**Kick-off: wind-up walking toy robot**

Our gallery customers want a small clockwork robot that walks across a table, in the manner of the 1950s tin robots: boxy, clawed and antennaed, in black and white. It is an art toy for adult collectors, not a child's toy, so small loose parts are acceptable. We plan 50 a year.

**What it must do**
- Walk forward at least 0.8 m on one winding, for at least 20 s, on a smooth, level table. The figure must stay upright as it walks.
- Wind by hand with a standard no. 1 clock key (2.5 mm square), so that a lost key is easy to replace. No more than five turns, and no more than 0.1 N m.
- Have arms that the owner can pose and that stay where they are put.
- Survive 500 windings without repair.

**Limits**
- Between 160 and 200 mm high. With the arms down and the feet at any point of a step, it must fit a gift box of 80 x 100 x 200 mm inside.
- No more than 210 g without its key.
- Used indoors and stored at up to 40 °C.
- No batteries.
- We must be able to open it for oiling and close it again without replacing pieces.

**Money**
- Direct cost of no more than €220 each, including painting and assembly.
- No more than €2,000 for all tooling together.

**Who makes it**
We are a small workshop with benches, hand presses, a paint booth and desktop printers. Within reach are jobbing suppliers for casting, moulding, sheet metal, turning and milling, gear cutting, springs, rubber, woodwork, heat treatment and plating. They take small batches.

Please come back with a layout, the numbers behind it, and an honest list of what is still to be proved.

---

## What 0.8 m on five turns asks for

The key may turn five times at up to 100 N mm. That small store of energy has to move about 174 g, or 1.7 N, for 0.8 m and last 20 s. I therefore need long steps, little friction, a step-up from spring to legs, and something that holds the speed down.

Three other loads matter: the push and twist of the key, the drag that holds a posed arm, and a hand that catches a foot sideways.

## Feet that slide instead of lifting

| Choice | Option | Result |
|---|---|---|
| Gait | Lift each foot in turn | The feet are 7.8 mm apart, so the centre of mass lies 3.9 mm outside the standing foot. It tips unless the feet get inward wings. |
| | **Keep both feet down, on one-way rollers** | The foot pushed back grips while the other rolls ahead. |
| Ankle | Foot fixed to the leg | At 10° of swing a 57 mm foot lifts one end by 10 mm. |
| | **Parallelogram of leg and link** | Feet stay level and the body upright. |
| Step-up | One pair, 4:1 | 5 x 4 x 36 mm = 0.72 m, even with all five turns of the key. |
| | **Two pairs, 12:1** | 3.5 turns of the key give 42 of the crank; 0.8 m needs 23. |
| Speed control | Air fly | Needs much more speed, so more gearing. |
| | **Escape wheel and rocking pallet** | One further pair, 51:11. |

Two cranks, 180° apart, each run a pin in a slotted lever on a leg. The pin's radius is 2.5 mm and the crank lies 14.3 mm from the hip, so the leg swings asin(2.5/14.3) = 10° each way. With 57.3 mm from hip to ankle, a foot travels 20 mm.

One crank turn gives two steps, or 40 mm. The roller ratchets have 18 teeth on an 11 mm tyre, so up to 1.9 mm is lost per step. I count on 36 mm a turn.

## The spring and what reaches the feet

The mainspring is a strip of 7 x 0.25 mm with about 520 mm active. It gives 210,000 x 7 x 0.25³/12 x 2π/520 = 23 N mm a turn. At 3.5 turns the key feels 81 N mm, plus friction. It is solid at 3.6 turns, where the mean bending stress is 6 x 83/(7 x 0.25²) = 1,140 MPa. The tightest coil sees more, an estimated 1,300 MPa or 0.7 of the strip's strength.

| Axis | Needs | Gets |
|---|---|---|
| Crank | 1.6 N mm at most (estimate) | 81/12 = 6.7 N mm; about 5.3 after friction |
| Hip, mid-swing | Push the body along | 5.3/2.5 x 16.8 = 36 N mm, or 0.62 N at the ankle |
| Shoulder | 0.6 N mm from the arm's weight | About 12 N mm of friction |

I expect the walk to stop with 1.1 turns left. That leaves 2.4 x 12 = 29 crank turns, or 1.04 m.

The main wheel runs free on the arbor and is driven through a ratchet and click, so winding doesn't turn the train. A shield keeps the coils off the click. The arbor ends in a 2.5 mm square with a point, which guides the key on through a 7 mm hole. A rib inside the right flank stands 0.3 mm from the motor and takes the key's push.

## Thin legs on a stiff rod

The ankle box is 11.3 mm wide inside a 13.4 mm leg. That leaves 1.05 mm a side for both wall and play. A 0.4 mm sheet wall leaves 0.65 mm of play; a printed wall of 0.9 mm would leave 0.15 mm, and the head of the link's pin alone stands out by 0.4 mm. Sheet also gives the tin look.

Each leg hangs by both side walls on one 3 mm hip rod. A sideways force of 15 N at the floor, 80 mm below, bends the rod with 1,200 N mm: 1,200/2.65 = 453 MPa, which bright-drawn C45 bears, as it yields at about 565 MPa. A 2 mm rod would see 1,530 MPa.

Each foot holds a folded carrier with two rollers. Rubber O-rings are the tyres, and pawls drop into the ratchets by their own weight.

## Arms that stay put

Each arm turns on a brass sleeve clamped by an M3 screw. A coil spring of about 9 N presses a nylon washer against the arm. Because the screw tightens on the sleeve and not on the arm, posing the arm doesn't loosen it.

## Making fifty without moulds

An injection mould for the shell alone would use up the €2,000, so the shell is printed. Sheet pieces are laser cut and folded over simple mandrels. Only the foot shell and sole get press punches, and their shapes are symmetric, so one set serves both feet.

| Pieces | Material | Process | What it asks of the shape |
|---|---|---|---|
| Shell, strip, back box, ears | PLA | Filament printing, painted | 1.4 mm shell wall; pegs in a hole and a slot |
| Arms | PLA | Printed flat, in colour | One flat face |
| Motor plates, bracket, carriers | Steel DC01, 0.6 and 0.4 mm | Laser cut, folded tabs, zinc | Slots with play |
| Legs, ankles | Steel DC01, 0.4 mm | Laser cut, folded, painted | An open seam at the rear |
| Foot shells, soles | Steel DC01, 0.3 mm | Drawn, pierced, painted | Rounded edges |
| Gear wheels | Brass C360 | Turned, hobbed | Hub for a press fit or bearing |
| Arbor, second, escape and pallet shafts | 11SMnPb30 | Turned; milled or hobbed where needed | Shoulders beside the plates |
| Crankshaft | Steel C45 | Turned, hobbed, milled | Squares, peened over the cranks |
| Pawls, click, ratchets, pallet | Steel C45 | Laser cut | Flat profiles |
| Slotted levers, escape wheel | Brass C260 | Laser cut | Brass against the steel of crank pin and pallet |
| Posts, pins, studs | C10C | Turned or cut from wire | Ends soft enough to upset |
| Crank discs, links, shield | Steel DC01 | Laser cut; the cranks' eyes broached | Flat profiles |
| Hip rod, link rod | Steel C45, 11SMnPb30 | Cut from bright wire | A clip groove at each end |
| Sleeves, spacers | Brass C260 | Cut from tube | Plain tubes |
| Shoulder and click springs | Spring steel | Coiled or bent from wire | Room for the wire to move |
| Rollers | Aluminium 6061-T6 | Turned | All grooves in one holding |
| Mainspring, antenna | Spring steel | Formed soft, then hardened | Open bends |

Screws, lock nuts, nylon washers, clips, solid rivets, crank pins, O-rings and the key are bought. There are no cables or hoses.

## Closing it, and opening it again

1. Rivet the posts, set in the shafts and spring, and close the second plate. The pivots differ in length, so they find their holes one by one.
2. Press on the cranks, opposed, and peen them. Fold the plates' tabs under the bracket.
3. Fold the ankle's tabs inside the empty foot. Then fit the carrier and roll the sole's rim over the foot's flare.
4. Hang legs and links on their rods, fit the clips, and oil.
5. Lower the finished shell 5 mm too far forward, then push it back over the bracket's two tabs. The arbor ends at 25.8 mm from the middle, inside the wall, so it doesn't block this. Drive one screw, which stops the shell from sliding forward off the tabs.

For oiling, take out the screw, slide the shell 5 mm forward and lift it off. The bracket's tabs are straight and end flush with the hem band, because tabs folded over it would crack after repeated folding. In lifting and winding, the screw bears at most the robot's 1.7 N and 81/50 = 1.6 N from the key. On π x 2.2 x 4.3 = 30 mm² of thread in the PLA, that is 0.1 MPa. Tightening loads the thread far more, so a trial on printed bosses must set the screw's torque.

## Check against the brief

| Target | Verdict |
|---|---|
| 0.8 m | To be tested; 1.04 m expected when oiled |
| 20 s | To be tested; about 30 s expected, at 80 falling to 30 crank turns a minute |
| Upright figure | Not fully shown: the parallelogram keeps the body parallel to a level table, and the rollers support it about 16 mm ahead of its middle and 13 mm behind. The centre of mass has yet to be worked out against that |
| Key, five turns, 0.1 N m | Square and turns met: 2.5 mm and 3.5. Torque to be measured: 81 N mm without friction, and a strip 7% thicker would alone make it 100. If it is over, the strip must be thinner |
| Arms stay put | Met by calculation: 12 against 0.6 N mm |
| 500 windings | To be tested; the spring's highly stressed inner coils are the concern |
| 160 to 200 mm high | Met: 180 mm |
| Gift box | Met: 68 mm wide and 84 mm deep over a full step |
| 210 g | To be tested: the design mass is 174 g; weigh the first one |
| 40 °C | Met: PLA softens above 50 °C, and the lasting 9 N under each shoulder screw's head press it with only 9/11 = 0.8 MPa |
| No batteries | Met |
| Opens for oiling | To be tested: one screw opens it and nothing is bent. The screw's thread in the PLA bears only 0.1 MPa beyond its tightening, but a test must show whether it outlasts repeated openings |
| €220 each, €2,000 tooling | Not costed. Printing, laser-cut blanks, shared foot tools and bought small parts serve it; the cut gears and hand assembly work against it. Suppliers' quotes and a timed assembly must settle both sums before release. |

Weak spots:
- **The shell gives before the hip rod.** With the body held, 8 N sideways at a foot puts 8 x 65/18.2 = 29 N on each bracket tab. On 0.4 x 1.4 mm of PLA that is 51 MPa, about where it crushes. The feet are not handles, but a hand may still catch one, so this stays open: the tabs, or the wall round their slots, must become thicker.
- **There is no stop lever.** The robot starts as soon as it is wound. Does the gallery want one?
- **The carriers' tabs, folded under the soles, clear the table by only 0.8 mm.** It won't cross a cloth edge.

design.py (build123d, millimetres) builds the pieces and their assembly, and ends with product, the parts list, where each made piece names the folder of its shop programs. Its other words: bodies: what moves as one, the first standing still; joins: how the copies of a body hold; joints: a tree, each at 0 in the pose drawn; loops: pins that close a linkage; couples: gears, screws, belts and cables; followers: pushed along until they touch; rolls: how it runs on the floor; springs: their two ends; order: each copy with the way it comes from, and how far; show: about six seconds of the product at work; along: threaded on before the wire is fixed; beside: lies by the product; pushed: stays until it is moved on; yearly: how many are made in a year; spec: the ratings, loads, sizes and flows of such a product. Part 1 of 2:

FILE: design.py
"""A wind-up walking robot. It faces -y, and its left is +x. Places in the mechanism are (y, z)."""
import functools
import math

from build123d import *

HEIGHT = 180

# Torso and neck, in level sections: height, half width, front, rear, corner bevel across and along
WALL = 1.4
HEM, HEM_SLOPE, HEM_EDGE = 60.5, 2, 0.4  # hem and band rise toward the rear
TORSO = [(HEM - 2, 28.2, -28.3, 28.4, 5, 5), (100, 27.9, -28.1, 28.2, 5, 5), (104, 27.8, -27.9, 27.9, 5.1, 5.6), (108, 27.6, -27.5, 27.5, 5.2, 6.8),
         (112, 27.3, -26.7, 26.8, 5.4, 8.4), (115.7, 26.7, -25.6, 25.8, 5.6, 9.9), (119.2, 25.3, -23.9, 24.4, 5.6, 10.3), (122.2, 22.9, -21.6, 22.5, 5.2, 8.8),
         (124.6, 19.8, -19.2, 20.2, 4.5, 6.2), (126.8, 16.7, -17, 17.9, 3.7, 4.1), (129.8, 15, -16.2, 16.8, 3.2, 3.2), (133.5, 14.9, -16.2, 16.7, 3.1, 3.1)]
CORNER_R = 2.5
BAND = (29.3, -29.5, 31, 6)  # half width, front, rear, corner bevel
BAND_CROWN = (27.9, -28.1, 28.1, 5.2)  # where its hollow runs into the wall's
BAND_TOP, BAND_SLOPE, BAND_EDGE_R, BLEND_R = 72.6, 1.8, 2.3, 2
STEP_H, STEP_FOOT, STEP_TOP, STEP_R = 5.6, 16.5, 14, 2.8  # the band's step under each arm: height, half lengths, corners
STUD_D, STUD_H, STUD_Z, STUD_PITCH, FRONT_STUD_X = 4, 0.5, 66, 9.5, 15.5
KEY_HOLE_D, FLANK_DOME_D = 7, 8
RIB_T, RIB_GAP, RIB_ABOVE, RIB_H, RIB_ROOT_H, RIB_LEAD = 2, 0.3, 2.6, 5, 12, 1
SHOULDER, BOSS_X, BOSS_R, BOSS_ROOT_X, BOSS_ROOT_R, BOSS_BLEND_R = (1.5, 110.8), 29.6, 10, 17, 12.5, 1.6
NUT_BOSS_X, NUT_BOSS_R, NUT_POCKET_AF, SCREW_L = 18.6, 5, 5.7, 16
SLEEVE_D, SLEEVE_BORE, SLEEVE_L, SLEEVE_HOLE = 4, 3.2, 11, 4.3
WASHER_D, NYLON_T, WASHER_SINK = 9, 0.8, 1.2
ARM_SPRING_WIRE, ARM_SPRING_D, ARM_SPRING_COILS, ARM_SPRING_FREE, ARM_SPRING_L = 0.6, 7, 3, 10, 4.8

# Head
HEAD = [(126, 16.1, -19.3, 17.9, 3.3), (172, 16.7, -21.7, 18.6, 3.3)]
CHIN, NAPE, BROW, CROWN_REAR, HEAD_EDGE_R = 128.8, 130.8, 169.5, 165.8, 2
CREST_R, CREST_ROOT_R, CREST_TOP = 4, 8.5, 169.5
EYE_X, EYE_Z, EYE_RING_R, EYE_RIM_R, EYE_D, EYE_DEPTH = 7.8, 154, 4.8, 1.3, 6.6, 0.8
NOSE_TOP, NOSE_BOTTOM, NOSE_W, NOSE_TIP = 160, 140, 8.6, -24.4
MOUTH_Z, MOUTH_W, MOUTH_R, MOUTH_DEPTH = 136.6, 17, 5, 0.5
BROW_STUD_Z, BROW_STUD_PITCH, CHEEK_STUD_Z, CHEEK_STUD_PITCH, FACE_STUD_D = 164.5, 9.5, 149.3, 8.8, 3.4
EAR_Z, EAR_SEAT_X, EAR_SEAT_R, EAR_SEAT_ROOT_R = 149.5, 18, 9.4, 11.5
EAR_D, EAR_L, EAR_CONE = 16.4, 6.2, 3.6
EAR_PEG_D, EAR_PEG_L = 4, 2.5
ANTENNA_WIRE, COIL_D, COIL_TURNS, COIL_PITCH, STEM_BEND_R = 1.3, 8, 14, 2.8, 1.6
STEM_DEPTH = 5.5

# Chest strip: its face as (y, z), and the heights of its domes
STRIP_FOOT = HEM - 2
STRIP = [(-31.7, STRIP_FOOT), (-31.7, 75), (-31.6, 91), (-31.3, 101), (-30.7, 109), (-28.9, 116.6), (-24.3, 123.7), (-20.6, 126.9), (-17.4, 127.8)]
STRIP_W, STRIP_EDGE_R, DOME_Z, DOME_PITCH, DOMES, DOME_H = 9.8, 1, 65.2, 8.7, 8, 0.8
PAD, PAD_X, PAD_PLACE, PAD_R = (2.6, 4, 0.7), 1.6, 1, 0.6  # two pads stand in the second dome's place: width, height, rise
PEG_D, PEG_L, PEG_SLOT, GLUE_GAP, STRIP_PEGS = 3, 1.3, 0.6, 0.2, (77, 95)
BOX_HALF, BOX_REAR, BOX_TOP, BOX_TOP_REAR, BOX_FRONT = 10.5, 44.5, 117.4, 113.3, 25.8
BOX_BOTTOM, BOX_PEG_Z = 92, 95.5

# Arm, from its shoulder, with the claw straight below
ARM_X, ARM_T, ARM_FLOOR, ARM_PANEL, ARM_LEDGE, ARM_RIM = 30.2, 3.8, 2.2, 2.6, 3.4, 1.5
ARM_R, ARM_RING = 9.6, (5.1, 6.5)
ELBOW_IN, ELBOW_OUT = (0.5, -21.8), [(18.6, -16), (19.5, -19.8), (17.6, -23)]
WRIST = [(-4.4, -38.5), (6.8, -41)]
CLAW_AT, CLAW_TILT, CLAW_OVAL, CLAW_GAP, CLAW_THROAT, CLAW_TIP = (-0.5, -47.9), -21, (9.3, 11), 9, 3.2, 7.6
ARM_POSE = {1: 6.7, -1: -3.7}

# Legs: a parallelogram from the hip and link rods to the two pins of the ankle
TIN, TIN_R = 0.4, 0.4
LEG_X, LEG_W, LEG_FRONT, LEG_REAR, LEG_BOTTOM, LEG_TAPER, LEG_LEAN, LEG_R = 17.1, 13.4, -6, 26, -2.6, 2.3, 2, 0.5
LEG_TOP, LEG_EAR_R, LEG_EAR_FOOT = 43.5, 3.5, (-6, 22)
SEAM_TABS, SEAM_TAB_W, SEAM_TAB_L, SEAM_GAP = (5, 38), 4.5, 3.2, 0.2
ANKLE_Z, HIP = 23, (-6.7, 80)
LINK_OFFSET, LINK_W, LINK_EYE_R, LEVER_T = (18.5, 8), 3, 2.4, 0.6
LEVER_RIVETS, RIVET_D, RIVET_HOLE, LEVER_EDGE = [(-2, 40), (10, 40)], 1.5, 1.7, 3
WIRE, PIN_HOLE, ROD_HOLE, SPACER_D = 2, 2.2, 2.1, 3
HIP_D, HIP_HOLE = 3, 3.1
EDGE, LEAD = 0.15, 0.5  # chamfers of shoulders, and of ends that have to find a hole
FLOAT, SHEET_FLOAT = 0.15, 0.25  # end play a side, between turned pieces and beside folded ones
PIN_FLAT_W, PIN_FLAT_L = 3.4, 1.8
UPSET_D, UPSET_H = 3, 0.35
LINK_TAIL, LINK_TAIL_BORE, LINK_ROLL_D, LINK_ROLL_H = 1.4, 0.8, 2.2, 0.3
LINK_CLIP, HIP_CLIP, ROD_END = (1.5, 0.5, 0.4, 4), (2.3, 0.7, 0.6, 6), 1.1  # DIN 6799: groove, its width, thickness, outside
ANKLE_W, ANKLE_FRONT, ANKLE_REAR, ANKLE_TOP = 11.3, -4.3, 24, 5
ANKLE_TAB_X, ANKLE_TAB_W, ANKLE_TAB_L, SLOT_PLAY = 1.8, 2.2, 2.2, 0.3

# Feet, from their middle on the floor
FOOT_X, FOOT_Y, FOOT_W, FOOT_L, FOOT_TOP, TOE_R, HEEL_R, FOOT_EDGE_R = 15.2, 7.9, 20.8, 57, 15, 13, 11, 1.8
FOOT_SLOPE, FOOT_T, FOOT_BOTTOM = 10, 0.3, 2.9  # the foot has its length at this height, where its flare begins
SOLE_Z, BEAD_R, BEAD_OUT = 1.2, 0.8, 0.9
FLARE_R, FLARE_OUT, FLARE_Z, TRAY_R = 1.2, 0.45, 1.8, 0.6
CARRIER_T, CARRIER_W, CARRIER_WEB, CARRIER_EDGE = 0.4, 16.6, (-8.8, 12.7), 2.5
CARRIER_TABS, CARRIER_TAB_W, CARRIER_TAB_L, CARRIER_WINDOW = (-8, 4), 3, 2, (0.5, 7.5, 14, 6.5)  # window: middle, length, height
AXLE_D, AXLE_HOLE, AXLE_FLAT_W, AXLE_FLAT_L = 1.5, 1.7, 2.6, 1.2
ROLLERS, TYRE_BORE, TYRE_CORD, ROLLER_D, ROLLER_HUB_D = (-17, 13), 8, 1.5, 9.6, 4
TYRE_AT, TYRE_SEAT, SOLE_WINDOW = (3.7, 13.2), 8.3, (16, 9.5)
AXLE_Z = TYRE_BORE / 2 + TYRE_CORD
ROLLER_L = CARRIER_W - 2 * CARRIER_T - 2 * SHEET_FLOAT
RATCHET_R, RATCHET_ROOT, RATCHET_T, ROLLER_TEETH, ARBOR_TEETH = 4.2, 3.6, 2, 18, 14
PAWL_AT, PAWL_BITE, PAWL_T, PAWL_R, PAWL_GAP = (5.3, 3.5), 75, 1, 1.8, 0.15
PAWL_NOSE, PAWL_BROW, PAWL_THROAT, PAWL_HORN = (3.7, 72.5), (5.35, 72.5), (3.9, 4), ((5.85, 0.3), 0.5)
STUD_SHANK, STUD_TAIL, STUD_HEAD_H, STUD_UPSET_D = 1.8, 1.3, 0.4, 2.1

ARBOR, CRANK = (-7.5, 93), (7.5, 78)
PLATE_X, PLATE_T, PLATE_EDGE, PLATE_HOOD = 7, 0.6, 3.5, 9.5
MAIN, SECOND, THIRD = (0.4, 48, 12, 0.3), (0.4, 36, 12, 0.3), (0.3, 51, 11, 0.3)  # module, wheel, pinion, the pinion's shift
BACKLASH, PRESS, PIN_PRESS, RUN = 0.03, 0.03, 0.02, 0.05
PIVOT_D, CRANK_PIVOT_D, ARBOR_D, SHAFT_D, FINE_SHAFT_D, COLLAR_D, HUB_D = 2, 2.5, 3.5, 3, 2.5, 3.8, 5.4
SHOULDER_X = PLATE_X - FLOAT
PIVOT_X, PIVOT_STEP = PLATE_X + PLATE_T + 1.1, 0.3  # the pivots differ in length, so that the closing plate meets them one by one
MAIN_X, MAIN_T, WHEEL_T, SECOND_HUB_L, HUB_L = -2.9, 1.5, 1.2, 0.4, 1.4
SECOND_PINION, CRANK_PINION, ESCAPE_PINION, THIRD_X = (-5.2, -2.6), (-6.6, -4.6), (3, 5.4), 4.8
CORE_D, RATCHET_SQUARE, KEY_SQUARE, KEY_SQUARE_L, ARBOR_END = 6, 3.6, 2.5, 7, 25.8  # the square takes a clock key no. 1, 2.5 mm
ARBOR_TIP_D, ARBOR_TIP_L = 0.8, 1.8
KEYWAY_W, CUT_PLAY, DRILL_PLAY = 1.5, 0.2, 0.1
SPRING_T, SPRING_W, SPRING_X, SPRING_HALF_TURNS, SPRING_HOOK_R = 0.25, 7, -0.2, 25, 0.45
SPRING_PITCH = 0.52  # run down; wound solid, the strip bears 1300 MPa at most, 0.7 of its strength
LOOP_ANGLE, LOOP_R, LOOP_TAIL, LOOP_GRIP, SHIELD_R = 55, 1, 3.2, 0.6, 10  # the rivet draws the loop shut; it stands 0.1 open here
WINDING_TURNS = 3.5
CLICK_WIRE, CLICK_ANCHOR, CLICK_BEND_R, CLICK_BOW_R, CLICK_BOW, CLICK_TIP, CLICK_HOLE = 0.3, (-6.3, 0.6), 0.6, 5.55, 92.5, 4.2, 0.4
ESCAPE_ANGLE, PALLET_ANGLE, PALLET_DISTANCE = 228, 180, 8.5
ESCAPE_TEETH, ESCAPE_R, ESCAPE_ROOT, ESCAPE_LAND, ESCAPE_T = 9, 5.5, 4, 0.2, 1.5  # the flanks lift at 36 degrees
PALLET_SPAN, PALLET_REACH, PALLET_NOSE_R, PALLET_T, PALLET_X, PALLET_BOB = 2.5, 5.35, 0.3, 2, 1.4, (3.8, 2.2)
PALLET_HUB_R, BALANCE_D, BALANCE = 2.5, 13, (-3.7, 0.8)
CRANK_R, CRANK_T, CRANK_SQUARE, CRANK_DISC_R, CRANK_PIN_L, CRANK_POSE = 2.5, 1.5, 1.7, 4.8, 8, 32
CRANK_GAP, CRANK_HEAD, CRANK_HEAD_H = 0.3, 2.2, 0.25
POSTS, SPRING_POST, POST_D = [(-17, 67), (10.5, 67), (5, 99)], (-18.5, 85), 3
FLOOR_Z, BRACKET_T, BRACKET_HALF, BRACKET_EAR_L, BRACKET_EAR_TOP = 63, 0.4, 8.5, 6, 68
PLATE_TABS, PLATE_TAB_W, PLATE_TAB_L, PLATE_TOE = (-24, 20), 3, 1.6, 2.5  # the tabs stand beside the bracket's supports
TAB_X, TAB_Z, TAB_W, TAB_R = 9.3, 65, 3, 0.2
TAIL_SCREW_Y, TAIL_R, TAIL_PILOT, TAIL_CLEAR, TAIL_BOSS_H = 21, 2.7, 1.7, 2.4, 7
KEY_D, KEY_STEM, KEY_T, KEY_BOW_R, KEY_BOW_X, KEY_EYE_D, KEY_MOUTH_D = 5, 16, 1.2, 5, 5.5, 3.5, 4
KEY_AT = (-1, 40)


def polar(r, angle, centre=(0, 0)):
    return centre[0] + r * math.cos(math.radians(angle)), centre[1] + r * math.sin(math.radians(angle))


def bearing(a, b):
    return math.degrees(math.atan2(b[1] - a[1], b[0] - a[0]))


def turned(point, angle, centre=(0, 0)):
    return polar(math.hypot(*point), bearing((0, 0), point) + angle, centre)


def centres(stage):
    return stage[0] * (stage[1] + stage[2]) / 2


def corner(a, from_a, b, from_b):
    """The third corner of a triangle, left of the way from a to b."""
    base = math.dist(a, b)
    return polar(from_a, bearing(a, b) + math.degrees(math.acos((from_a**2 + base**2 - from_b**2) / (2 * from_a * base))), a)


SECOND_AT = corner(ARBOR, centres(MAIN), CRANK, centres(SECOND))
ESCAPE_AT = polar(centres(THIRD), ESCAPE_ANGLE, CRANK)
PALLET_AT = polar(PALLET_DISTANCE, PALLET_ANGLE, ESCAPE_AT)
LINK_ROD = (HIP[0] + LINK_OFFSET[0], HIP[1] + LINK_OFFSET[1])
SLOT_ANGLE = bearing(HIP, CRANK)
CRANK_ANGLE = {1: SLOT_ANGLE - CRANK_POSE, -1: SLOT_ANGLE - CRANK_POSE + 180}
CRANK_PIN = {s: polar(CRANK_R, a, CRANK) for s, a in CRANK_ANGLE.items()}
STRIDE = {s: (bearing(HIP, CRANK_PIN[s]) - bearing(HIP, CRANK_PIN[-s])) / 2 for s in (1, -1)}
LEVER_ANGLE = bearing(HIP, CRANK_PIN[1]) - STRIDE[1]
LEG_L = (HIP[1] - ANKLE_Z) / math.cos(math.radians(STRIDE[1]))
ANKLE = {s: polar(LEG_L, a - 90, HIP) for s, a in STRIDE.items()}
LEG_HIP = polar(LEG_L, 90 - LEG_LEAN)
CRANK_X = PLATE_X + PLATE_T + CRANK_GAP
NUT_SEAT_X, ARM_SPRING_X = ARM_X + ARM_FLOOR - SLEEVE_L, ARM_X - NYLON_T - ARM_SPRING_L
LEG_INNER_X = LEG_X - LEG_W / 2
LEVER_X = LEG_INNER_X + TIN
COIL_R = (COIL_D - ANTENNA_WIRE) / 2
COIL_Z = HEIGHT - COIL_D / 2
COIL_SLOPE = math.atan2(COIL_PITCH, 2 * math.pi * COIL_R)
STEM_X = COIL_TURNS * COIL_PITCH / 2 + STEM_BEND_R * math.sin(COIL_SLOPE)
STEM_Y = STEM_BEND_R * math.cos(COIL_SLOPE)
STEM_FOOT = EAR_Z + EAR_D / 2 - STEM_DEPTH


# Sketches that several pieces share

def sloping(z, slope=HEM_SLOPE):
    return Plane((0, 0, z), (1, 0, 0), (0, *polar(1, 90 + slope)))


def plan(z, half, front, rear, bevel, along=None, inset=0.0, slope=0):
    """A section with bevelled, rounded corners."""
    along = along or bevel
    shrink = 1 - inset * (bevel + along - math.hypot(bevel, along)) / (bevel * along)
    half, front, rear, bevel, along = half - inset, front + inset, rear - inset, bevel * shrink, along * shrink
    right = [(half - bevel, front), (half, front + along), (half, rear - along), (half - bevel, rear)]
    with BuildSketch(sloping(z, slope)) as s:
        Polygon(*right, *[(-x, y) for x, y in reversed(right)], align=None)
        fillet(s.vertices(), CORNER_R - inset)
    return s.sketch


def belt(*discs):
    """The outline of a belt drawn anticlockwise round discs (centre, radius)."""
    pairs = list(zip(discs, discs[1:] + discs[:1]))
    out = [bearing(a, b) - math.degrees(math.acos((ra - rb) / math.dist(a, b))) for (a, ra), (b, rb) in pairs]
    with BuildSketch() as s:
        with BuildLine():
            for k, ((a, ra), (b, rb)) in enumerate(pairs):
                Line(polar(ra, out[k], a), polar(rb, out[k], b))
                if ra:
                    CenterArc(a, ra, out[k - 1], (out[k] - out[k - 1]) % 360)
        make_face()
    return s.sketch


def gear(module, teeth, shift):
    """Involute teeth, 20 degrees, with a tooth on +X."""
    pitch, alpha = module * teeth / 2, math.radians(20)
    base, tip, root = pitch * math.cos(alpha), pitch + module * (1 + shift), pitch - module * (1.25 - shift)
    involute = lambda r: math.tan(a := math.acos(min(base / r, 1))) - a
    thick = module * (math.pi / 2 + 2 * shift * math.tan(alpha)) - BACKLASH
    half = lambda r: math.degrees(thick / (2 * pitch) + involute(pitch) - involute(r))
    radii = [max(base, root) + (tip - max(base, root)) * k / 4 for k in range(5)]
    with BuildSketch() as s:
        with BuildLine():
            for at in [360 * k / teeth for k in range(teeth)]:
                for side in (-1, 1):
                    Spline(*[polar(r, at + side * half(r)) for r in radii])
                    if root < base:
                        Line(polar(root, at + side * half(root)), polar(base, at + side * half(base)))
                CenterArc((0, 0), tip, at - half(tip), 2 * half(tip))
                CenterArc((0, 0), root, at + half(root), 360 / teeth - 2 * half(root))
        make_face()
    return s.sketch


def tip_d(module, teeth, shift):
    return module * (teeth + 2 + 2 * shift)


def wheel_of(stage):
    return stage[0], stage[1], -stage[3]


def pinion_of(stage):
    return stage[0], stage[2], stage[3]


def contour(steps, edge=EDGE, lead=None):
    """(radius, z) along a turned piece of steps (diameter, from, to). Its shoulders have an edge and its ends a lead-in; grooves stay square."""
    sizes, points = [0, *[step[0] for step in steps], 0], []
    for k, (d, a, b) in enumerate(steps, 1):
        low, high = [lead if lead is not None and k == end else edge for end in (1, len(steps))]
        points += [(d / 2 - low, a), (d / 2, a + low)] if low and max(sizes[:k]) < d - 3 * low else [(d / 2, a)]
        points += [(d / 2, b - high), (d / 2 - high, b)] if high and max(sizes[k + 1:]) < d - 3 * high else [(d / 2, b)]
    return points


def half_section(points, bore=0.0):
    with BuildSketch(Plane.XZ) as s:
        Polygon((bore / 2, points[0][1]), *points, (bore / 2, points[-1][1]), align=None)
    return s.sketch


def dome(d, h):
    """A low round stud on z = 0, with a root in the wall."""
    r = (d * d / 4 + h * h) / (2 * h)
    with BuildPart() as p:
        Sphere(r, arc_size1=math.degrees(math.asin((r - h - 0.5) / r)), align=(Align.CENTER, Align.CENTER, Align.MAX))
    return p.part.moved(Location((0, 0, h)))


def tab_tip(r, reach, width):
    return min(0.45 * width, reach - r - 0.1)


def folded_tab(t, r, drop, reach, width):
    """A tab that runs down from z = 0 between y = -t and 0, and is folded toward +y at depth drop."""
    with BuildPart() as p:
        with BuildSketch(Plane.YZ) as s:
            Polygon((0, 0), (-t, 0), (-t, -drop - t), (reach, -drop - t), (reach, -drop), (0, -drop), align=None)
            fillet(s.vertices().sort_by_distance((0, -drop, 0))[0], r)
            fillet(s.vertices().sort_by_distance((-t, -drop - t, 0))[0], r + t)
        extrude(amount=width / 2, both=True)
        fillet(p.edges().filter_by(Axis.Z).group_by(Axis.Y)[-1], tab_tip(r, reach, width))
    return p.part


def tab_length(t, r, drop, reach):
    """The same tab before it is folded."""
    return drop + reach - 2 * r + math.pi / 2 * (r + t / 2)


def straight_tab(t, r, drop, reach, width):
    length = tab_length(t, r, drop, reach)
    with BuildPart() as p:
        Box(width, t, length, align=(Align.CENTER, Align.MAX, Align.MAX))
        fillet(p.edges().filter_by(Axis.Y).group_by(Axis.Z)[0], tab_tip(r, reach, width))
    return p.part


# Body

def head_at(z):
    (z0, *low), (z1, *high) = HEAD
    return [a + (b - a) * (z - z0) / (z1 - z0) for a, b in zip(low, high)]


def face_plane(x, z):
    lean = (HEAD[1][2] - HEAD[0][2]) / (HEAD[1][0] - HEAD[0][0])
    return Plane((x, head_at(z)[1], z), (1, 0, 0), (0, -1, lean))


def hem_band():
    """It steps up under each arm."""
    middle = (BAND[1] + BAND[2]) / 2
    rear = [(40, HEM - BAND_TOP - 2), (40, 0), (STEP_FOOT, 0), (STEP_TOP, STEP_H)]
    with BuildPart() as p:
        loft([plan(z, *BAND, slope=HEM_SLOPE) for z in (HEM - 4, BAND_TOP + 2 * STEP_H)], ruled=True)
        with BuildSketch(Plane.YZ) as s:
            with Locations(Location((middle, BAND_TOP), HEM_SLOPE)):
                Polygon(*rear, *[(-y, z) for y, z in reversed(rear)], align=None)
            fillet(s.vertices().filter_by_position(Axis.X, BAND[1], BAND[2]), STEP_R)
        extrude(amount=2 * BAND[0], both=True, mode=Mode.INTERSECT)
        fillet(p.edges(Select.NEW).filter_by_position(Axis.Z, STUD_Z, TORSO[1][0]), BAND_EDGE_R)
    return p.part


@functools.cache
def torso():
    """The outside of the torso and neck, with the hem band blended in."""
    band = hem_band()
    with BuildPart() as p:
        loft([plan(*row) for row in TORSO[:2]], ruled=True)
        add(band)
        fillet(p.edges(Select.NEW).filter_by_position(Axis.Z, STUD_Z, TORSO[1][0]), BLEND_R)
        loft([plan(*row) for row in TORSO[1:]])
        split(bisect_by=sloping(HEM), keep=Keep.TOP)
    return p.part


@functools.cache
def head(inset=0.0):
    front, rear = HEAD[1][2] - 1, HEAD[1][3] + 1
    with BuildPart() as p:
        loft([plan(*row, inset=inset) for row in HEAD])
        with BuildSketch(Plane.YZ):
            Polygon((front, CHIN + inset), (rear, NAPE + inset), (rear, CROWN_REAR - inset), (front, BROW - inset), align=None)
        extrude(amount=HEAD[1][1] + 1, both=True, mode=Mode.INTERSECT)
        ends = p.faces().sort_by(Axis.Z)
        fillet(ends[0].edges() + ends[-1].edges(), HEAD_EDGE_R - inset)
    return p.part


def room():
    """The inside of the torso; where the wall leans, its sections drop to keep the wall even."""
    rows = [(HEM - 3, *TORSO[0][1:])]
    for below, row, above in zip(TORSO, TORSO[1:], TORSO[2:] + [(TORSO[-1][0] + 5, *TORSO[-1][1:])]):
        lean = math.atan2(below[1] - above[1], above[0] - below[0])
        rows.append((row[0] - WALL * math.tan(lean / 2), *row[1:]))
    with BuildPart() as p:
        loft([plan(*row, inset=WALL) for row in rows[:2]], ruled=True)
        loft([plan(*row, inset=WALL) for row in rows[1:]])
        top = BAND_TOP - BAND_SLOPE - 0.5
        loft([plan(*row, inset=WALL, slope=HEM_SLOPE) for row in ((HEM - 5, *BAND), (top, *BAND), (top + BAND_SLOPE, *BAND_CROWN))], ruled=True)
    return p.part


def band_studs():
    half, front, rear, bevel = BAND
    middle, cut = (front + rear) / 2, bevel / 2
    on_band = lambda x, y, *way: Plane((x, y, STUD_Z + y * math.tan(math.radians(HEM_SLOPE))), z_dir=(*way, 0))
    for s in (1, -1):
        for y, way in ((front, -1), (rear, 1)):
            yield on_band(s * FRONT_STUD_X, y, 0, way)
            yield on_band(s * (half - cut), y - way * cut, s, way)
        for k in range(-2, 3):
            yield on_band(s * half, middle + k * STUD_PITCH, s, 0)


def face_studs():
    for k in (-1, 0, 1):
        yield face_plane(k * BROW_STUD_PITCH, BROW_STUD_Z)
        z = CHEEK_STUD_Z + k * CHEEK_STUD_PITCH
        half, front, _, bevel = head_at(z)
        for s in (1, -1):
            yield Plane((s * (half - bevel / 2), front + bevel / 2, z), z_dir=(s, -1, 0))


def flank(side, x, at):
    return Plane((side * x, *at), (0, 1, 0), (side, 0, 0))


def make_body():
    """It stands on its hem."""
    on_base = (Align.CENTER, Align.CENTER, Align.MIN)
    under = (Align.CENTER, Align.CENTER, Align.MAX)
    outside, skull, inside, skull_room = torso(), head(), room(), head(WALL)
    stud, face_stud, flank_dome = dome(STUD_D, STUD_H), dome(FACE_STUD_D, STUD_H), dome(FLANK_DOME_D, STUD_H)
    with BuildPart() as crowned:
        add(skull)
        # Ear seats and the crest
        for s in (1, -1):
            with Locations(flank(s, EAR_SEAT_X, (0, EAR_Z))):
                Cone(EAR_SEAT_ROOT_R, EAR_SEAT_R, EAR_SEAT_ROOT_R - EAR_SEAT_R, align=under)
                fillet(crowned.edges(Select.NEW), BLEND_R)
                Cylinder(EAR_PEG_D / 2, EAR_PEG_L, align=on_base)
        with Locations((0, 0, CREST_TOP)):
            Cone(CREST_ROOT_R, CREST_R, CREST_TOP - CROWN_REAR - 0.5, align=under)
        fillet(crowned.edges(Select.NEW), BLEND_R)
        fillet(crowned.edges().group_by(Axis.Z)[-1], BLEND_R)
    with BuildPart() as p:
        add(outside)
        chamfer(p.faces().sort_by(Axis.Z)[0].edges(), HEM_EDGE)
        # Shoulder bosses and the neck
        with Locations(*[flank(s, BOSS_ROOT_X, SHOULDER) for s in (1, -1)]):
            Cone(BOSS_ROOT_R, BOSS_R, BOSS_X - BOSS_ROOT_X, align=on_base, rotation=(0, 0, 20))
        fillet(p.edges(Select.NEW), BOSS_BLEND_R)
        add(crowned.part)
        fillet(p.edges(Select.NEW), BLEND_R)
        add(inside, mode=Mode.SUBTRACT)
        add(skull_room, mode=Mode.SUBTRACT)
        # Face
        with Locations(*[face_plane(s * EYE_X, EYE_Z) for s in (1, -1)]):
            with Locations((0, 0, -WALL / 2)):
                Cylinder(EYE_D / 2 + 1, WALL / 2 + EYE_DEPTH, align=under)
            Torus(EYE_RING_R, EYE_RIM_R)
            Cylinder(EYE_D / 2, 2 * EYE_DEPTH, mode=Mode.SUBTRACT)
        sections = []
        for z, width, tip in ((NOSE_BOTTOM, NOSE_W, NOSE_TIP), (NOSE_TOP, 0.8, head_at(NOSE_TOP)[1] - 0.5)):
            y = head_at(z)[1]
            with BuildSketch(Plane.XY.offset(z), mode=Mode.PRIVATE) as s:
                Polygon((-width / 2, y + 0.5), (-width / 2, y - 0.1), (-0.3, tip), (0.3, tip), (width / 2, y - 0.1), (width / 2, y + 0.5), align=None)
            sections.append(s.sketch)
        loft(sections)
        with Locations(face_plane(0, MOUTH_Z).offset(MOUTH_R - MOUTH_DEPTH)):
            Cylinder(MOUTH_R, MOUTH_W, rotation=(0, 90, 0), mode=Mode.SUBTRACT)
        with Locations(*face_studs()):
            add(face_stud)
        with Locations(*band_studs()):
            add(stud)
        # Shoulders: a pocket for the spring and its washer outside, and one for the lock nut inside
        for s in (1, -1):
            with Locations(flank(s, NUT_BOSS_X, SHOULDER)):
                Cylinder(NUT_BOSS_R, BOSS_X - NUT_BOSS_X - 1, align=on_base)
                Cylinder(SLEEVE_HOLE / 2, BOSS_X, align=on_base, mode=Mode.SUBTRACT)
            with BuildSketch(flank(s, NUT_SEAT_X, SHOULDER)):
                RegularPolygon(NUT_POCKET_AF / 2, 6, major_radius=False, rotation=30)
            extrude(amount=NUT_BOSS_X - NUT_SEAT_X, mode=Mode.SUBTRACT)
            with Locations(flank(s, BOSS_X, SHOULDER)):
                Cylinder(WASHER_D / 2 + 0.2, WASHER_SINK, align=under, mode=Mode.SUBTRACT)
                Cylinder(ARM_SPRING_D / 2 + 0.2, BOSS_X - ARM_SPRING_X, align=under, mode=Mode.SUBTRACT)
        with Locations(flank(1, BOSS_X, ARBOR)):
            Cylinder(KEY_HOLE_D / 2, 4 * WALL, align=under, mode=Mode.SUBTRACT)
        with Locations(flank(-1, TORSO[1][1] + 0.05, ARBOR)):
            add(flank_dome)
        # A rib on the right flank backs the motor against the push of the key
        root, tip, low = WALL / 2 - TORSO[1][1], -PLATE_X - PLATE_T - RIB_GAP, ARBOR[1] + RIB_ABOVE
        with BuildSketch(Plane.XZ.offset(-ARBOR[0])):
            Polygon((root, low + RIB_H - RIB_ROOT_H), (tip - RIB_LEAD, low), (tip, low + RIB_LEAD), (tip, low + RIB_H), (root, low + RIB_H), align=None)
        extrude(amount=RIB_T / 2, both=True)
        # Slots for the bracket's tabs
        with Locations(*[(s * (TAB_X - BRACKET_T / 2), BAND[1], TAB_Z) for s in (1, -1)]):
            Box(BRACKET_T + SLOT_PLAY, 3 * WALL, TAB_W + SLOT_PLAY, mode=Mode.SUBTRACT)
        # Boss for the bracket's tail
        with BuildSketch(Plane.XY.offset(FLOOR_Z)):
            with Locations((0, TAIL_SCREW_Y)):
                Circle(TAIL_R)
                Rectangle(2 * TAIL_R, BAND[2] - WALL / 2 - TAIL_SCREW_Y, align=(Align.CENTER, Align.MIN))
                Circle(TAIL_PILOT / 2, mode=Mode.SUBTRACT)
        extrude(amount=TAIL_BOSS_H)
        # The pegs of the strip and of the back box each find a hole and a slot
        for y, (hole, slot) in ((TORSO[0][2], [(0, z) for z in STRIP_PEGS]), (TORSO[1][3], [(s * BOX_HALF / 2, BOX_PEG_Z) for s in (1, -1)])):
            with BuildSketch(Plane.XZ.offset(-y)):
                with Locations(hole):
                    Circle((PEG_D + GLUE_GAP) / 2)
                with Locations(slot):
                    SlotCenterToCenter(PEG_SLOT, PEG_D + GLUE_GAP, rotation=bearing(hole, slot))
            extrude(amount=2 * WALL, both=True, mode=Mode.SUBTRACT)
    with BuildPart() as on_hem:
        with Locations(sloping(HEM).location.inverse()):
            add(p.part)
    return on_hem.part


def make_strip():
    outside, stud = torso(), dome(STUD_D, DOME_H)
    with BuildPart() as pad:
        with Locations((PAD_X, 0), (-PAD_X, 0)):
            Box(PAD[0], PAD[1], 2 * PAD[2])
        fillet(pad.edges(), PAD_R)
    with BuildPart() as p:
        with BuildSketch(Plane.YZ):
            with BuildLine():
                face = Spline(*STRIP, tangents=[(0, 1), (1, 0)])
                Polyline(STRIP[-1], (STRIP[-1][0], STRIP_FOOT), STRIP[0])
            make_face()
        extrude(amount=STRIP_W / 2, both=True)
        fillet(p.edges().filter_by(GeomType.BSPLINE), STRIP_EDGE_R)
        for k in range(DOMES):
            u = (DOME_Z - STRIP_FOOT + k * DOME_PITCH) / face.length
            at, way = face @ u, face % u
            with Locations(Plane((0, at.X, at.Y), (1, 0, 0), (0, -way.Y, way.X))):
                add(pad.part if k == PAD_PLACE else stud)
        split(bisect_by=sloping(HEM), keep=Keep.TOP)
        add(outside, mode=Mode.SUBTRACT)
        with Locations(*[(0, TORSO[0][2], z) for z in STRIP_PEGS]):
            Cylinder(PEG_D / 2, 2 * PEG_L, rotation=(90, 0, 0))
    return p.part


def make_back_box():
    outside = torso()
    with BuildPart() as p:
        for inset, mode in ((0, Mode.ADD), (WALL, Mode.SUBTRACT)):
            with BuildSketch(Plane.YZ):
                Polygon((BOX_FRONT, BOX_BOTTOM + inset), (BOX_REAR - inset, BOX_BOTTOM + inset), (BOX_REAR - inset, BOX_TOP_REAR - inset), (BOX_FRONT, BOX_TOP - inset), align=None)
            extrude(amount=BOX_HALF - inset, both=True, mode=mode)
            if not inset:
                fillet(p.edges().group_by(Axis.Y)[1] + p.edges().group_by(Axis.Y)[2], 0.8)
        pegs = [(s * BOX_HALF / 2, BOX_PEG_Z) for s in (1, -1)]
        with BuildSketch(Plane.XZ.offset(-BOX_FRONT)):
            with Locations(*pegs):
                Circle(PEG_D / 2 + 0.8)
        extrude(amount=BOX_FRONT - BOX_REAR + WALL / 2)
        with Locations((0, GLUE_GAP / 2, 0)):
            add(outside, mode=Mode.SUBTRACT)
        with Locations(*[(x, TORSO[1][3], z) for x, z in pegs]):
            Cylinder(PEG_D / 2, 2 * PEG_L, rotation=(90, 0, 0))
    return p.part


def make_ear():
    with BuildPart() as p:
        with BuildSketch(Plane.XZ) as s:
            Polygon((0, 0), (EAR_D / 2, 0), (EAR_D / 2, EAR_L), (0.6, EAR_L + EAR_CONE), (0, EAR_L + EAR_CONE), align=None)
            fillet(s.vertices().group_by(Axis.Y)[1], 1)
        revolve()
        Cylinder((EAR_PEG_D + GLUE_GAP) / 2, 2 * (EAR_PEG_L + GLUE_GAP), mode=Mode.SUBTRACT)
        with BuildSketch(Plane.XZ.offset(EAR_Z - STEM_FOOT)):
            with Locations((STEM_Y, STEM_X - EAR_SEAT_X)):
                Circle((ANTENNA_WIRE + GLUE_GAP) / 2)
        extrude(amount=-EAR_D / 2, mode=Mode.SUBTRACT)
    return p.part


def make_antenna():
    """The coil lies along x; the stems stand on z = 0."""
    length, low = COIL_TURNS * COIL_PITCH, COIL_Z - COIL_R - STEM_FOOT
    with BuildPart() as p:
        for s in (1, -1):
            with BuildLine() as stem:
                Line((s * STEM_X, s * STEM_Y, 0), (s * STEM_X, s * STEM_Y, low - STEM_BEND_R))
                TangentArc((s * STEM_X, s * STEM_Y, low - STEM_BEND_R), (s * length / 2, 0, low), tangent=(0, 0, 1))
            with BuildSketch():
                with Locations((s * STEM_X, s * STEM_Y)):
                    Circle(ANTENNA_WIRE / 2)
            sweep(path=stem.wire())
        with BuildPart(mode=Mode.PRIVATE) as turn:
            with BuildLine() as coil:
                Helix(COIL_PITCH, COIL_PITCH, COIL_R)
            with BuildSketch(Plane(coil.line @ 0, z_dir=coil.line % 0)):
                Circle(ANTENNA_WIRE / 2)
            sweep(path=coil.line, is_frenet=True)
        with Locations(*[Plane((k * COIL_PITCH - length / 2, 0, low + COIL_R), (0, 0, -1), (1, 0, 0)) for k in range(COIL_TURNS)]):
            add(turn.part)
    return p.part


def claw_outline(grow=0.0, gap=True):
    with BuildSketch() as s:
        with Locations(Location(CLAW_AT, CLAW_TILT)):
            Ellipse(CLAW_OVAL[0] + grow, CLAW_OVAL[1] + grow)
            with Locations((0, -CLAW_TIP - grow)):
                Rectangle(30, 10, align=(Align.CENTER, Align.MAX), mode=Mode.SUBTRACT)
            if gap:
                with Locations((0, -CLAW_THROAT - 5)):
                    SlotCenterToCenter(10, CLAW_GAP - 2 * grow, rotation=90, mode=Mode.SUBTRACT)
    return s.sketch


def make_left_arm():
    rear, front = polar(ARM_R - 0.1, 26), polar(ARM_R - 0.1, 204)
    with BuildSketch() as upper:
        Polygon(front, ELBOW_IN, ELBOW_OUT[0], rear, align=None)
    with BuildSketch() as lower:
        Polygon(ELBOW_IN, WRIST[0], CLAW_AT, WRIST[1], ELBOW_OUT[2], align=None)
    with BuildSketch() as elbow:
        with BuildLine():
            Polyline(ELBOW_OUT[0], ELBOW_IN, ELBOW_OUT[2])
            ThreePointArc(*ELBOW_OUT)
        make_face()
    claw, cuff, claw_ledge, claw_pocket = claw_outline(), claw_outline(gap=False), claw_outline(ARM_RIM, gap=False), claw_outline(-ARM_RIM)
    with BuildPart() as p:
        with BuildSketch():
            add([upper.sketch, lower.sketch, elbow.sketch])
            add(cuff, mode=Mode.SUBTRACT)
            add(claw)
            Circle(ARM_R)
        extrude(amount=ARM_T)
        # Upper arm and forearm lie lower than the rings and the elbow ribs, and each has a sunk panel
        with BuildSketch(Plane.XY.offset(ARM_LEDGE)):
            with Locations((0, CLAW_AT[1] / 2)):
                Rectangle(6 * ARM_R, -CLAW_AT[1] - 4)
            add(elbow.sketch, mode=Mode.SUBTRACT)
            Circle(ARM_R, mode=Mode.SUBTRACT)
            add(cuff, mode=Mode.SUBTRACT)
            with Locations(*[Location(ELBOW_IN, bearing(ELBOW_IN, end)) for end in ELBOW_OUT[::2]]):
                Rectangle(60, ARM_RIM, mode=Mode.SUBTRACT)
        extrude(amount=ARM_T, mode=Mode.SUBTRACT)
        with BuildSketch(Plane.XY.offset(ARM_PANEL)):
            for limb in (upper, lower):
                offset(limb.sketch, -ARM_RIM - 0.2, kind=Kind.INTERSECTION, mode=Mode.ADD)
            Circle(ARM_R + ARM_RIM, mode=Mode.SUBTRACT)
            add(claw_ledge, mode=Mode.SUBTRACT)
            with Locations(*[Location(ELBOW_IN, bearing(ELBOW_IN, end)) for end in ELBOW_OUT[::2]]):
                Rectangle(60, 3.4 * ARM_RIM, mode=Mode.SUBTRACT)
        extrude(amount=ARM_T, mode=Mode.SUBTRACT)
        with BuildSketch(Plane.XY.offset(ARM_FLOOR)):
            Circle(ARM_R - ARM_RIM)
            Circle(ARM_RING[1], mode=Mode.SUBTRACT)
            Circle(ARM_RING[0])
            add(claw_pocket)
            offset(elbow.sketch, -0.9, kind=Kind.INTERSECTION, mode=Mode.ADD)
        extrude(amount=ARM_T, mode=Mode.SUBTRACT)
        Hole(SLEEVE_HOLE / 2)
    return p.part


def make_right_arm():
    left = make_left_arm()
    with BuildPart() as p:
        mirror(left, Plane.YZ)
    return p.part


# Legs and feet

def leg_edge(y, z):
    """Where the front or rear wall, which starts at y, lies at height z."""
    return y + math.copysign((z - LEG_BOTTOM) * math.tan(math.radians(LEG_TAPER)), y)


def leg_prism(inset, inner=0.0):
    """The tapered box between two heights just outside the leg's; inner moves its inner wall."""
    thin = inset / math.cos(math.radians(LEG_TAPER))
    low, high = LEG_BOTTOM - 1, LEG_TOP + 1
    with BuildPart() as p:
        with BuildSketch(Plane.YZ.offset(LEG_W / 2 - inset)):
            Polygon((leg_edge(LEG_FRONT, high) + thin, high), (2 * LEG_FRONT - leg_edge(LEG_FRONT, low) + thin, low), (2 * LEG_REAR - leg_edge(LEG_REAR, low) - thin, low), (leg_edge(LEG_REAR, high) - thin, high), align=None)
        extrude(amount=2 * inset - LEG_W - inner)
        fillet([e for e in p.edges() if e.length > LEG_TOP], LEG_R + TIN - inset)
    return p.part


LEG_EAR = [((LEG_EAR_FOOT[0], LEG_TOP), 0), ((LEG_EAR_FOOT[1], LEG_TOP), 0), (LEG_HIP, LEG_EAR_R)]
LEG_BORES = [(LEG_HIP, HIP_HOLE), ((0, 0), ROD_HOLE)]


def make_left_leg():
    """From the ankle pin. The rear wall is closed by two tabs that lap the inner wall.
    Both side walls rise to an ear for the hip rod; hip and ankle are drilled through both walls after folding."""
    outer, inner, lap_outer, lap_inner, ear = leg_prism(0), leg_prism(TIN), leg_prism(0, TIN), leg_prism(TIN, TIN), belt(*LEG_EAR)
    seam = Plane((0, LEG_REAR, LEG_BOTTOM), (1, 0, 0), (0, *polar(1, 90 - LEG_TAPER)))
    bend = LEG_R + TIN
    with BuildPart(mode=Mode.PRIVATE) as tabs:
        with BuildSketch(Plane(seam.origin, seam.y_dir, (1, 0, 0)).offset(bend - TIN - LEG_W / 2)):
            with Locations(*[(0, z - LEG_BOTTOM) for z in SEAM_TABS]):
                SlotOverall(2 * SEAM_TAB_L + 2 * bend, SEAM_TAB_W)
        extrude(amount=-2 * bend)
        with Locations(seam):
            with Locations((bend - TIN - LEG_W / 2, 0, 0)):
                Box(2 * TIN, TIN, 3 * LEG_L, align=(Align.MIN, Align.MAX, Align.CENTER))
        add(lap_outer, mode=Mode.INTERSECT)
        add(lap_inner, mode=Mode.SUBTRACT)
    with BuildPart() as p:
        add(outer)
        add(inner, mode=Mode.SUBTRACT)
        with Locations(seam):
            with Locations((bend - LEG_W / 2, 1, 0)):
                Box(2 * bend, 1 + bend + SEAM_GAP, 3 * LEG_L, align=(Align.MAX, Align.MAX, Align.CENTER), mode=Mode.SUBTRACT)
        add(tabs.part)
        split(bisect_by=Plane.XY.offset(LEG_BOTTOM), keep=Keep.TOP)
        split(bisect_by=Plane.XY.offset(LEG_TOP), keep=Keep.BOTTOM)
        for x in (LEG_W / 2 - TIN, -LEG_W / 2):
            with BuildSketch(Plane.YZ.offset(x)):
                add(ear)
            extrude(amount=TIN)
        for at, d in LEG_BORES:
            with Locations((0, *at)):
                Cylinder(d / 2, 2 * LEG_W, rotation=(0, 90, 0), mode=Mode.SUBTRACT)
        with Locations(*[(-LEG_W / 2, *at) for at in LEVER_RIVETS]):
            Cylinder(RIVET_HOLE / 2, LEG_W, rotation=(0, 90, 0), mode=Mode.SUBTRACT)
    return p.part


def make_right_leg():
    left = make_left_leg()
    with BuildPart() as p:
        mirror(left, Plane.YZ)
    return p.part


ANKLE_TAB = (TIN, TAB_R, FOOT_T, ANKLE_TAB_L, ANKLE_TAB_W)
ANKLE_TABS = [(FOOT_X - LEG_X + s * ANKLE_TAB_X, y, turn) for s in (1, -1) for y, turn in ((ANKLE_FRONT + TIN, 0), (ANKLE_REAR - TIN, 180))]


def ankle_ear():
    return belt(((LINK_OFFSET[0] - 4.5, ANKLE_TOP), 0), ((LINK_OFFSET[0] + 4.5, ANKLE_TOP), 0), (LINK_OFFSET, LINK_EYE_R))


def make_left_ankle(tab=folded_tab):
    """From the ankle pin. Its four tabs are folded under the foot's roof while the foot is still empty."""
    bottom, ear, lug = FOOT_TOP - ANKLE_Z, ankle_ear(), tab(*ANKLE_TAB)
    with BuildPart() as p:
        with BuildSketch(Plane.XY.offset(bottom)):
            with Locations((0, (ANKLE_FRONT + ANKLE_REAR) / 2)):
                RectangleRounded(ANKLE_W, ANKLE_REAR - ANKLE_FRONT, TIN_R + TIN)
                RectangleRounded(ANKLE_W - 2 * TIN, ANKLE_REAR - ANKLE_FRONT - 2 * TIN, TIN_R, mode=Mode.SUBTRACT)
            with Locations((FOOT_X - LEG_X, ANKLE_REAR)):
                Rectangle(SEAM_GAP, 1, mode=Mode.SUBTRACT)
        extrude(amount=ANKLE_TOP - bottom)
        for x in (ANKLE_W / 2 - TIN, -ANKLE_W / 2):
            with BuildSketch(Plane.YZ.offset(x)):
                add(ear)
            extrude(amount=TIN)
        Cylinder(PIN_HOLE / 2, 2 * ANKLE_W, rotation=(0, 90, 0), mode=Mode.SUBTRACT)
        for x, d in ((ANKLE_W / 2, PIN_HOLE), (-ANKLE_W / 2, LINK_TAIL + CUT_PLAY)):
            with Locations((x, *LINK_OFFSET)):
                Cylinder(d / 2, ANKLE_W, rotation=(0, 90, 0), mode=Mode.SUBTRACT)
        with Locations(*[Location((x, y, bottom), (0, 0, turn)) for x, y, turn in ANKLE_TABS]):
            add(lug)
    return p.part


def make_right_ankle(tab=folded_tab):
    left = make_left_ankle(tab)
    with BuildPart() as p:
        mirror(left, Plane.YZ)
    return p.part


TAB_SLOTS = [(s * ANKLE_TAB_X, y - FOOT_Y) for s in (1, -1) for y in (ANKLE_FRONT + TIN / 2, ANKLE_REAR - TIN / 2)]
TAB_SLOT = (ANKLE_TAB_W + SLOT_PLAY, TIN + SLOT_PLAY)


def foot_form(inset, bottom):
    slope = math.radians(FOOT_SLOPE)
    with BuildPart() as p:
        with BuildSketch(Plane.YZ) as s:
            with Locations((0, bottom)):
                Trapezoid(FOOT_L - 2 * inset / math.cos(slope) + 2 * (FOOT_BOTTOM - bottom) * math.tan(slope), FOOT_TOP - inset - bottom, 90 - FOOT_SLOPE, align=(Align.CENTER, Align.MIN))
            fillet(s.vertices().group_by(Axis.Y)[-1].sort_by(Axis.X)[0], TOE_R - inset)
            fillet(s.vertices().group_by(Axis.Y)[-1].sort_by(Axis.X)[-1], HEEL_R - inset)
        extrude(amount=FOOT_W / 2 - inset, both=True)
        sides = p.faces().sort_by(Axis.X)
        fillet([e for e in sides[0].edges() + sides[-1].edges() if e.center().Z > bottom + 0.01], FOOT_EDGE_R - inset)
    return p.part


def foot_plan(out):
    """The foot's outline, grown by so much."""
    return FOOT_W + 2 * out, FOOT_L + 2 * out, FOOT_EDGE_R + out


def flanged_foot(inset):
    """The outside or the inside of the foot as it is drawn, on its flange."""
    level = FLARE_Z - inset
    form = foot_form(inset, level - 0.5)
    with BuildPart() as p:
        add(form)
        with Locations((0, 0, level)):
            Box(3 * FOOT_W, 2 * FOOT_L, 1, align=(Align.CENTER, Align.CENTER, Align.MAX))
        fillet(p.faces().filter_by(Axis.Z).sort_by(Axis.Z)[1].inner_wires()[0].edges(), FLARE_R + inset)
    return p.part


def make_foot():
    """It is trimmed within the die's radius, which leaves a flare for the sole's bead to close over."""
    outer, inner = flanged_foot(0), flanged_foot(FOOT_T)
    with BuildPart() as p:
        add(outer)
        add(inner, mode=Mode.SUBTRACT)
        with BuildSketch(Plane.XY.offset(SOLE_Z)):
            RectangleRounded(*foot_plan(FLARE_OUT))
        extrude(amount=FOOT_TOP, mode=Mode.INTERSECT)
        with BuildSketch(Plane.XY.offset(FOOT_TOP)):
            with Locations(*TAB_SLOTS):
                RectangleRounded(*TAB_SLOT, 0.15)
        extrude(amount=-1, mode=Mode.SUBTRACT)
    return p.part


CARRIER_TAB = (CARRIER_T, TAB_R, FOOT_T, CARRIER_TAB_L, CARRIER_TAB_W)
SOLE_CUTS = [*[((0, y), SOLE_WINDOW, 1) for y in ROLLERS],
             *[((s * (CARRIER_W - CARRIER_T) / 2, y), (CARRIER_T + SLOT_PLAY, CARRIER_TAB_W + SLOT_PLAY), 0.15) for s in (1, -1) for y in CARRIER_TABS]]


def pierced_sole(form):
    """Windows for the rollers and slots for the carrier's tabs"""
    with BuildPart() as p:
        add(form)
        with BuildSketch():
            for at, size, r in SOLE_CUTS:
                with Locations(at):
                    RectangleRounded(*size, r)
        extrude(amount=FOOT_TOP, mode=Mode.SUBTRACT)
    return p.part


def make_sole():
    """Its rim is rolled to a bead over the foot's flare, and bears on it all round."""
    middle, z = BEAD_OUT - BEAD_R, SOLE_Z + BEAD_R
    with BuildSketch() as plan_view:
        RectangleRounded(*foot_plan(middle))
    with BuildPart() as p:
        with BuildSketch(Plane.XZ):
            with Locations((FOOT_W / 2 + middle, z)):
                Circle(BEAD_R)
                Circle(BEAD_R - FOOT_T, mode=Mode.SUBTRACT)
                Rectangle(2 * BEAD_R, 2 * BEAD_R, align=(Align.MIN, Align.CENTER), mode=Mode.INTERSECT)
        sweep(path=plan_view.wire())
        with BuildSketch(Plane.XY.offset(SOLE_Z)):
            add(plan_view.sketch)
        extrude(amount=FOOT_T)
    return pierced_sole(p.part)


def tray_form(inset, top):
    """The outside or the inside of the sole as it is drawn, wide enough to take the flare."""
    with BuildPart() as p:
        with BuildSketch(Plane.XY.offset(SOLE_Z + inset)):
            RectangleRounded(*foot_plan(BEAD_OUT + FOOT_T - inset))
        extrude(amount=top - SOLE_Z - inset)
        fillet(p.edges().group_by(Axis.Z)[0], TRAY_R + FOOT_T - inset)
    return p.part


def flattened_pin(d, grip, width, length):
    """Wire with both ends pinched flat outside the grip. The jaws close across the wire, so its shank takes no load."""
    with BuildPart() as p:
        Cylinder(d / 2, grip)
        with Locations(*[(0, 0, s * (grip + length) / 2) for s in (1, -1)]):
            Box(math.pi * d**2 / 4 / width, width, length)
        fillet(p.edges().filter_by(Axis.X).filter_by(lambda e: abs(e.center().Z) > (grip + length) / 2), length / 3)
    return p.part

def make_ankle_pin():
    return flattened_pin(WIRE, LEG_W, PIN_FLAT_W, PIN_FLAT_L)


def make_axle():
    return flattened_pin(AXLE_D, CARRIER_W, AXLE_FLAT_W, AXLE_FLAT_L)


def link_pin_steps(rolled=True):
    shank = ANKLE_W - TIN + RUN
    spare = LINK_ROLL_H * (LINK_ROLL_D**2 - LINK_TAIL_BORE**2) / (LINK_TAIL**2 - LINK_TAIL_BORE**2)
    tail = [(LINK_ROLL_D, -TIN - LINK_ROLL_H, -TIN), (LINK_TAIL, -TIN, 0)] if rolled else [(LINK_TAIL, -TIN - spare, 0)]
    return [*tail, (WIRE, 0, shank), (UPSET_D, shank, shank + UPSET_H)]


def make_link_pin(rolled=True):
    """A shoulder rivet on z = 0. Its hollow tail is rolled over the ankle's inner ear; the outer ear stays free under the head."""
    blank = turned_piece(link_pin_steps(rolled), edge=0)
    with BuildPart() as p:
        add(blank)
        Cylinder(LINK_TAIL_BORE / 2, WIRE + TIN, align=(Align.CENTER, Align.CENTER, Align.MAX), mode=Mode.SUBTRACT)
    return p.part


def make_lever():
    """From the ankle pin, like its leg. The crank pin runs in the slot. It is riveted on with a 3 mm gauge pin through its eye and the leg's ears."""
    reach, angle = math.dist(HIP, CRANK), LEVER_ANGLE - LEG_LEAN
    front, rear = LEVER_RIVETS
    with BuildPart() as p:
        with BuildSketch():
            add(belt((front, LEVER_EDGE), (rear, LEVER_EDGE), (polar(reach + CRANK_R, angle, LEG_HIP), LEVER_EDGE), (LEG_HIP, LEG_EAR_R)))
            with Locations(polar(reach, angle, LEG_HIP)):
                SlotCenterToCenter(2 * CRANK_R + 1, PIN_HOLE, rotation=angle, mode=Mode.SUBTRACT)
            with Locations(LEG_HIP):
                Circle((HIP_D + CUT_PLAY) / 2, mode=Mode.SUBTRACT)
            with Locations(*LEVER_RIVETS):
                Circle(RIVET_HOLE / 2, mode=Mode.SUBTRACT)
        extrude(amount=LEVER_T)
    return p.part


def make_link():
    with BuildPart() as p:
        with BuildSketch() as s:
            Rectangle(LEG_L, LINK_W, align=(Align.MIN, Align.CENTER))
            with Locations((0, 0), (LEG_L, 0)):
                Circle(LINK_EYE_R)
                fillet(s.vertices().filter_by(lambda v: abs(abs(v.Y) - LINK_W / 2) < 0.01), LINK_EYE_R)
                Circle(PIN_HOLE / 2, mode=Mode.SUBTRACT)
        extrude(amount=LEVER_T / 2, both=True)
    return p.part


def spacer(length, d=SPACER_D, bore=PIN_HOLE):
    with BuildPart() as p:
        Cylinder(d / 2, length)
        Hole(bore / 2)
    return p.part


POST_SLEEVE_L = PLATE_X + SPRING_X - SHEET_FLOAT
HIP_SPACER_L = LEG_INNER_X - PLATE_X - PLATE_T - SHEET_FLOAT
LINK_SPACER_L = LEG_X - LEVER_T / 2 - PLATE_X - PLATE_T - SHEET_FLOAT
ANKLE_SPACER_L = (ANKLE_W - LEVER_T) / 2 - TIN - SHEET_FLOAT
HIP_CLIP_X, LINK_CLIP_X = LEG_X + LEG_W / 2 + SHEET_FLOAT, LEG_X + LEVER_T / 2 + SHEET_FLOAT


def make_hip_spacer():
    return spacer(HIP_SPACER_L, SLEEVE_D, SLEEVE_BORE)


def make_link_spacer():
    return spacer(LINK_SPACER_L)


def make_ankle_spacer():
    return spacer(ANKLE_SPACER_L)


def make_sleeve():
    """Each arm turns on one, which its screw clamps against the nut."""
    return spacer(SLEEVE_L, SLEEVE_D, SLEEVE_BORE)


def make_post_sleeve():
    """It keeps the mainspring's loop in line."""
    return spacer(POST_SLEEVE_L, SLEEVE_D, SLEEVE_BORE)


def make_shoulder_spring():
    """It presses the arm against the screw's head with 9 N, for a drag of 12 N mm; the arm's weight needs 0.6."""
    return turned_piece([(ARM_SPRING_D, 0, ARM_SPRING_L)], ARM_SPRING_D - 2 * ARM_SPRING_WIRE, 0)


def rod_steps(d, clip, clip_x):
    groove, far = clip[0], clip_x + clip[1]
    return [(d, -far - ROD_END, -far), (groove, -far, -clip_x), (d, -clip_x, clip_x), (groove, clip_x, far), (d, far, far + ROD_END)]


def revolved(points, bore=0.0):
    section = half_section(points, bore)
    with BuildPart() as p:
        revolve(section, Axis.Z)
    return p.part


def turned_piece(steps, bore=0.0, edge=EDGE, lead=None):
    return revolved(contour(steps, edge, lead), bore)


def make_hip_rod():
    """Bright-drawn C45: it bears 19 N sideways on a foot."""
    return turned_piece(rod_steps(HIP_D, HIP_CLIP, HIP_CLIP_X), lead=LEAD)


def make_link_rod():
    return turned_piece(rod_steps(WIRE, LINK_CLIP, LINK_CLIP_X), lead=LEAD)


def carrier_side():
    front, rear = CARRIER_WEB
    top, floor, drop = FOOT_TOP - FOOT_T, SOLE_Z + FOOT_T, 3 * CARRIER_T
    toe, heel = ROLLERS
    outline = belt(((toe, AXLE_Z), CARRIER_EDGE), ((CARRIER_TABS[0] - CARRIER_TAB_W, floor), 0), ((CARRIER_TABS[1] + CARRIER_TAB_W, floor), 0), ((heel, AXLE_Z), CARRIER_EDGE),
                   ((heel + PAWL_AT[0], AXLE_Z + PAWL_AT[1]), PAWL_R), ((rear, top - drop), 0), ((front, top - drop), 0))
    with BuildSketch() as s:
        with Locations((front, top)):
            Rectangle(rear - front, drop + 0.5, align=(Align.MIN, Align.MAX))
        add(outline)
        with Locations(CARRIER_WINDOW[:2]):
            RectangleRounded(*CARRIER_WINDOW[2:], 2, mode=Mode.SUBTRACT)
        with Locations(*[(y, AXLE_Z) for y in ROLLERS]):
            Circle(AXLE_HOLE / 2, mode=Mode.SUBTRACT)
    return s.sketch


def make_carrier(tab=folded_tab):
    """It is tabbed to the sole, and its web bears on the foot's roof between the ankle's tabs."""
    top, side, lug = FOOT_TOP - FOOT_T, carrier_side(), tab(*CARRIER_TAB)
    with BuildPart() as p:
        with BuildSketch(Plane.YZ):
            add(side)
        extrude(amount=CARRIER_W / 2, both=True)
        fillet(p.edges().group_by(Axis.Z)[-1].filter_by(Axis.Y), 2 * CARRIER_T)
        with BuildSketch(Plane.XZ):
            with Locations((0, top - CARRIER_T)):
                RectangleRounded(CARRIER_W - 2 * CARRIER_T, 2 * top, CARRIER_T, align=(Align.CENTER, Align.MAX))
        extrude(amount=FOOT_L, both=True, mode=Mode.SUBTRACT)
        with Locations(*[(-CARRIER_W / 2, y + PAWL_AT[0], AXLE_Z + PAWL_AT[1]) for y in ROLLERS]):
            Cylinder((STUD_TAIL + CUT_PLAY) / 2, CARRIER_W, rotation=(0, 90, 0), mode=Mode.SUBTRACT)
        with Locations(*[Location((s * (CARRIER_W / 2 - CARRIER_T), y, SOLE_Z + FOOT_T), (0, 0, 90 * s)) for s in (1, -1) for y in CARRIER_TABS]):
            add(lug)
    return p.part


def roller_steps():
    seat, groove = FLOAT + RATCHET_T, TYRE_CORD + 0.1
    a, b = [(z - groove / 2, z + groove / 2) for z in TYRE_AT]
    return [(ROLLER_HUB_D + PRESS, 0, seat), (ROLLER_D, seat, a[0]), (TYRE_SEAT, *a), (ROLLER_D, a[1], b[0]), (TYRE_SEAT, *b), (ROLLER_D, b[1], ROLLER_L - 0.5), (ROLLER_HUB_D, ROLLER_L - 0.5, ROLLER_L)]


def make_roller():
    return turned_piece(roller_steps(), AXLE_HOLE)


def saw_teeth(teeth):
    """A ratchet whose steep faces look clockwise."""
    pitch = 360 / teeth
    with BuildSketch() as s:
        Polygon(*[polar(r, PAWL_BITE + pitch * k + a) for k in range(teeth) for r, a in ((RATCHET_ROOT, 0), (RATCHET_R, 0), (RATCHET_R, 2.5))], align=None)
    return s.sketch


def make_roller_ratchet():
    teeth = saw_teeth(ROLLER_TEETH)
    with BuildPart() as p:
        extrude(teeth, RATCHET_T)
        Hole(ROLLER_HUB_D / 2)
    return p.part
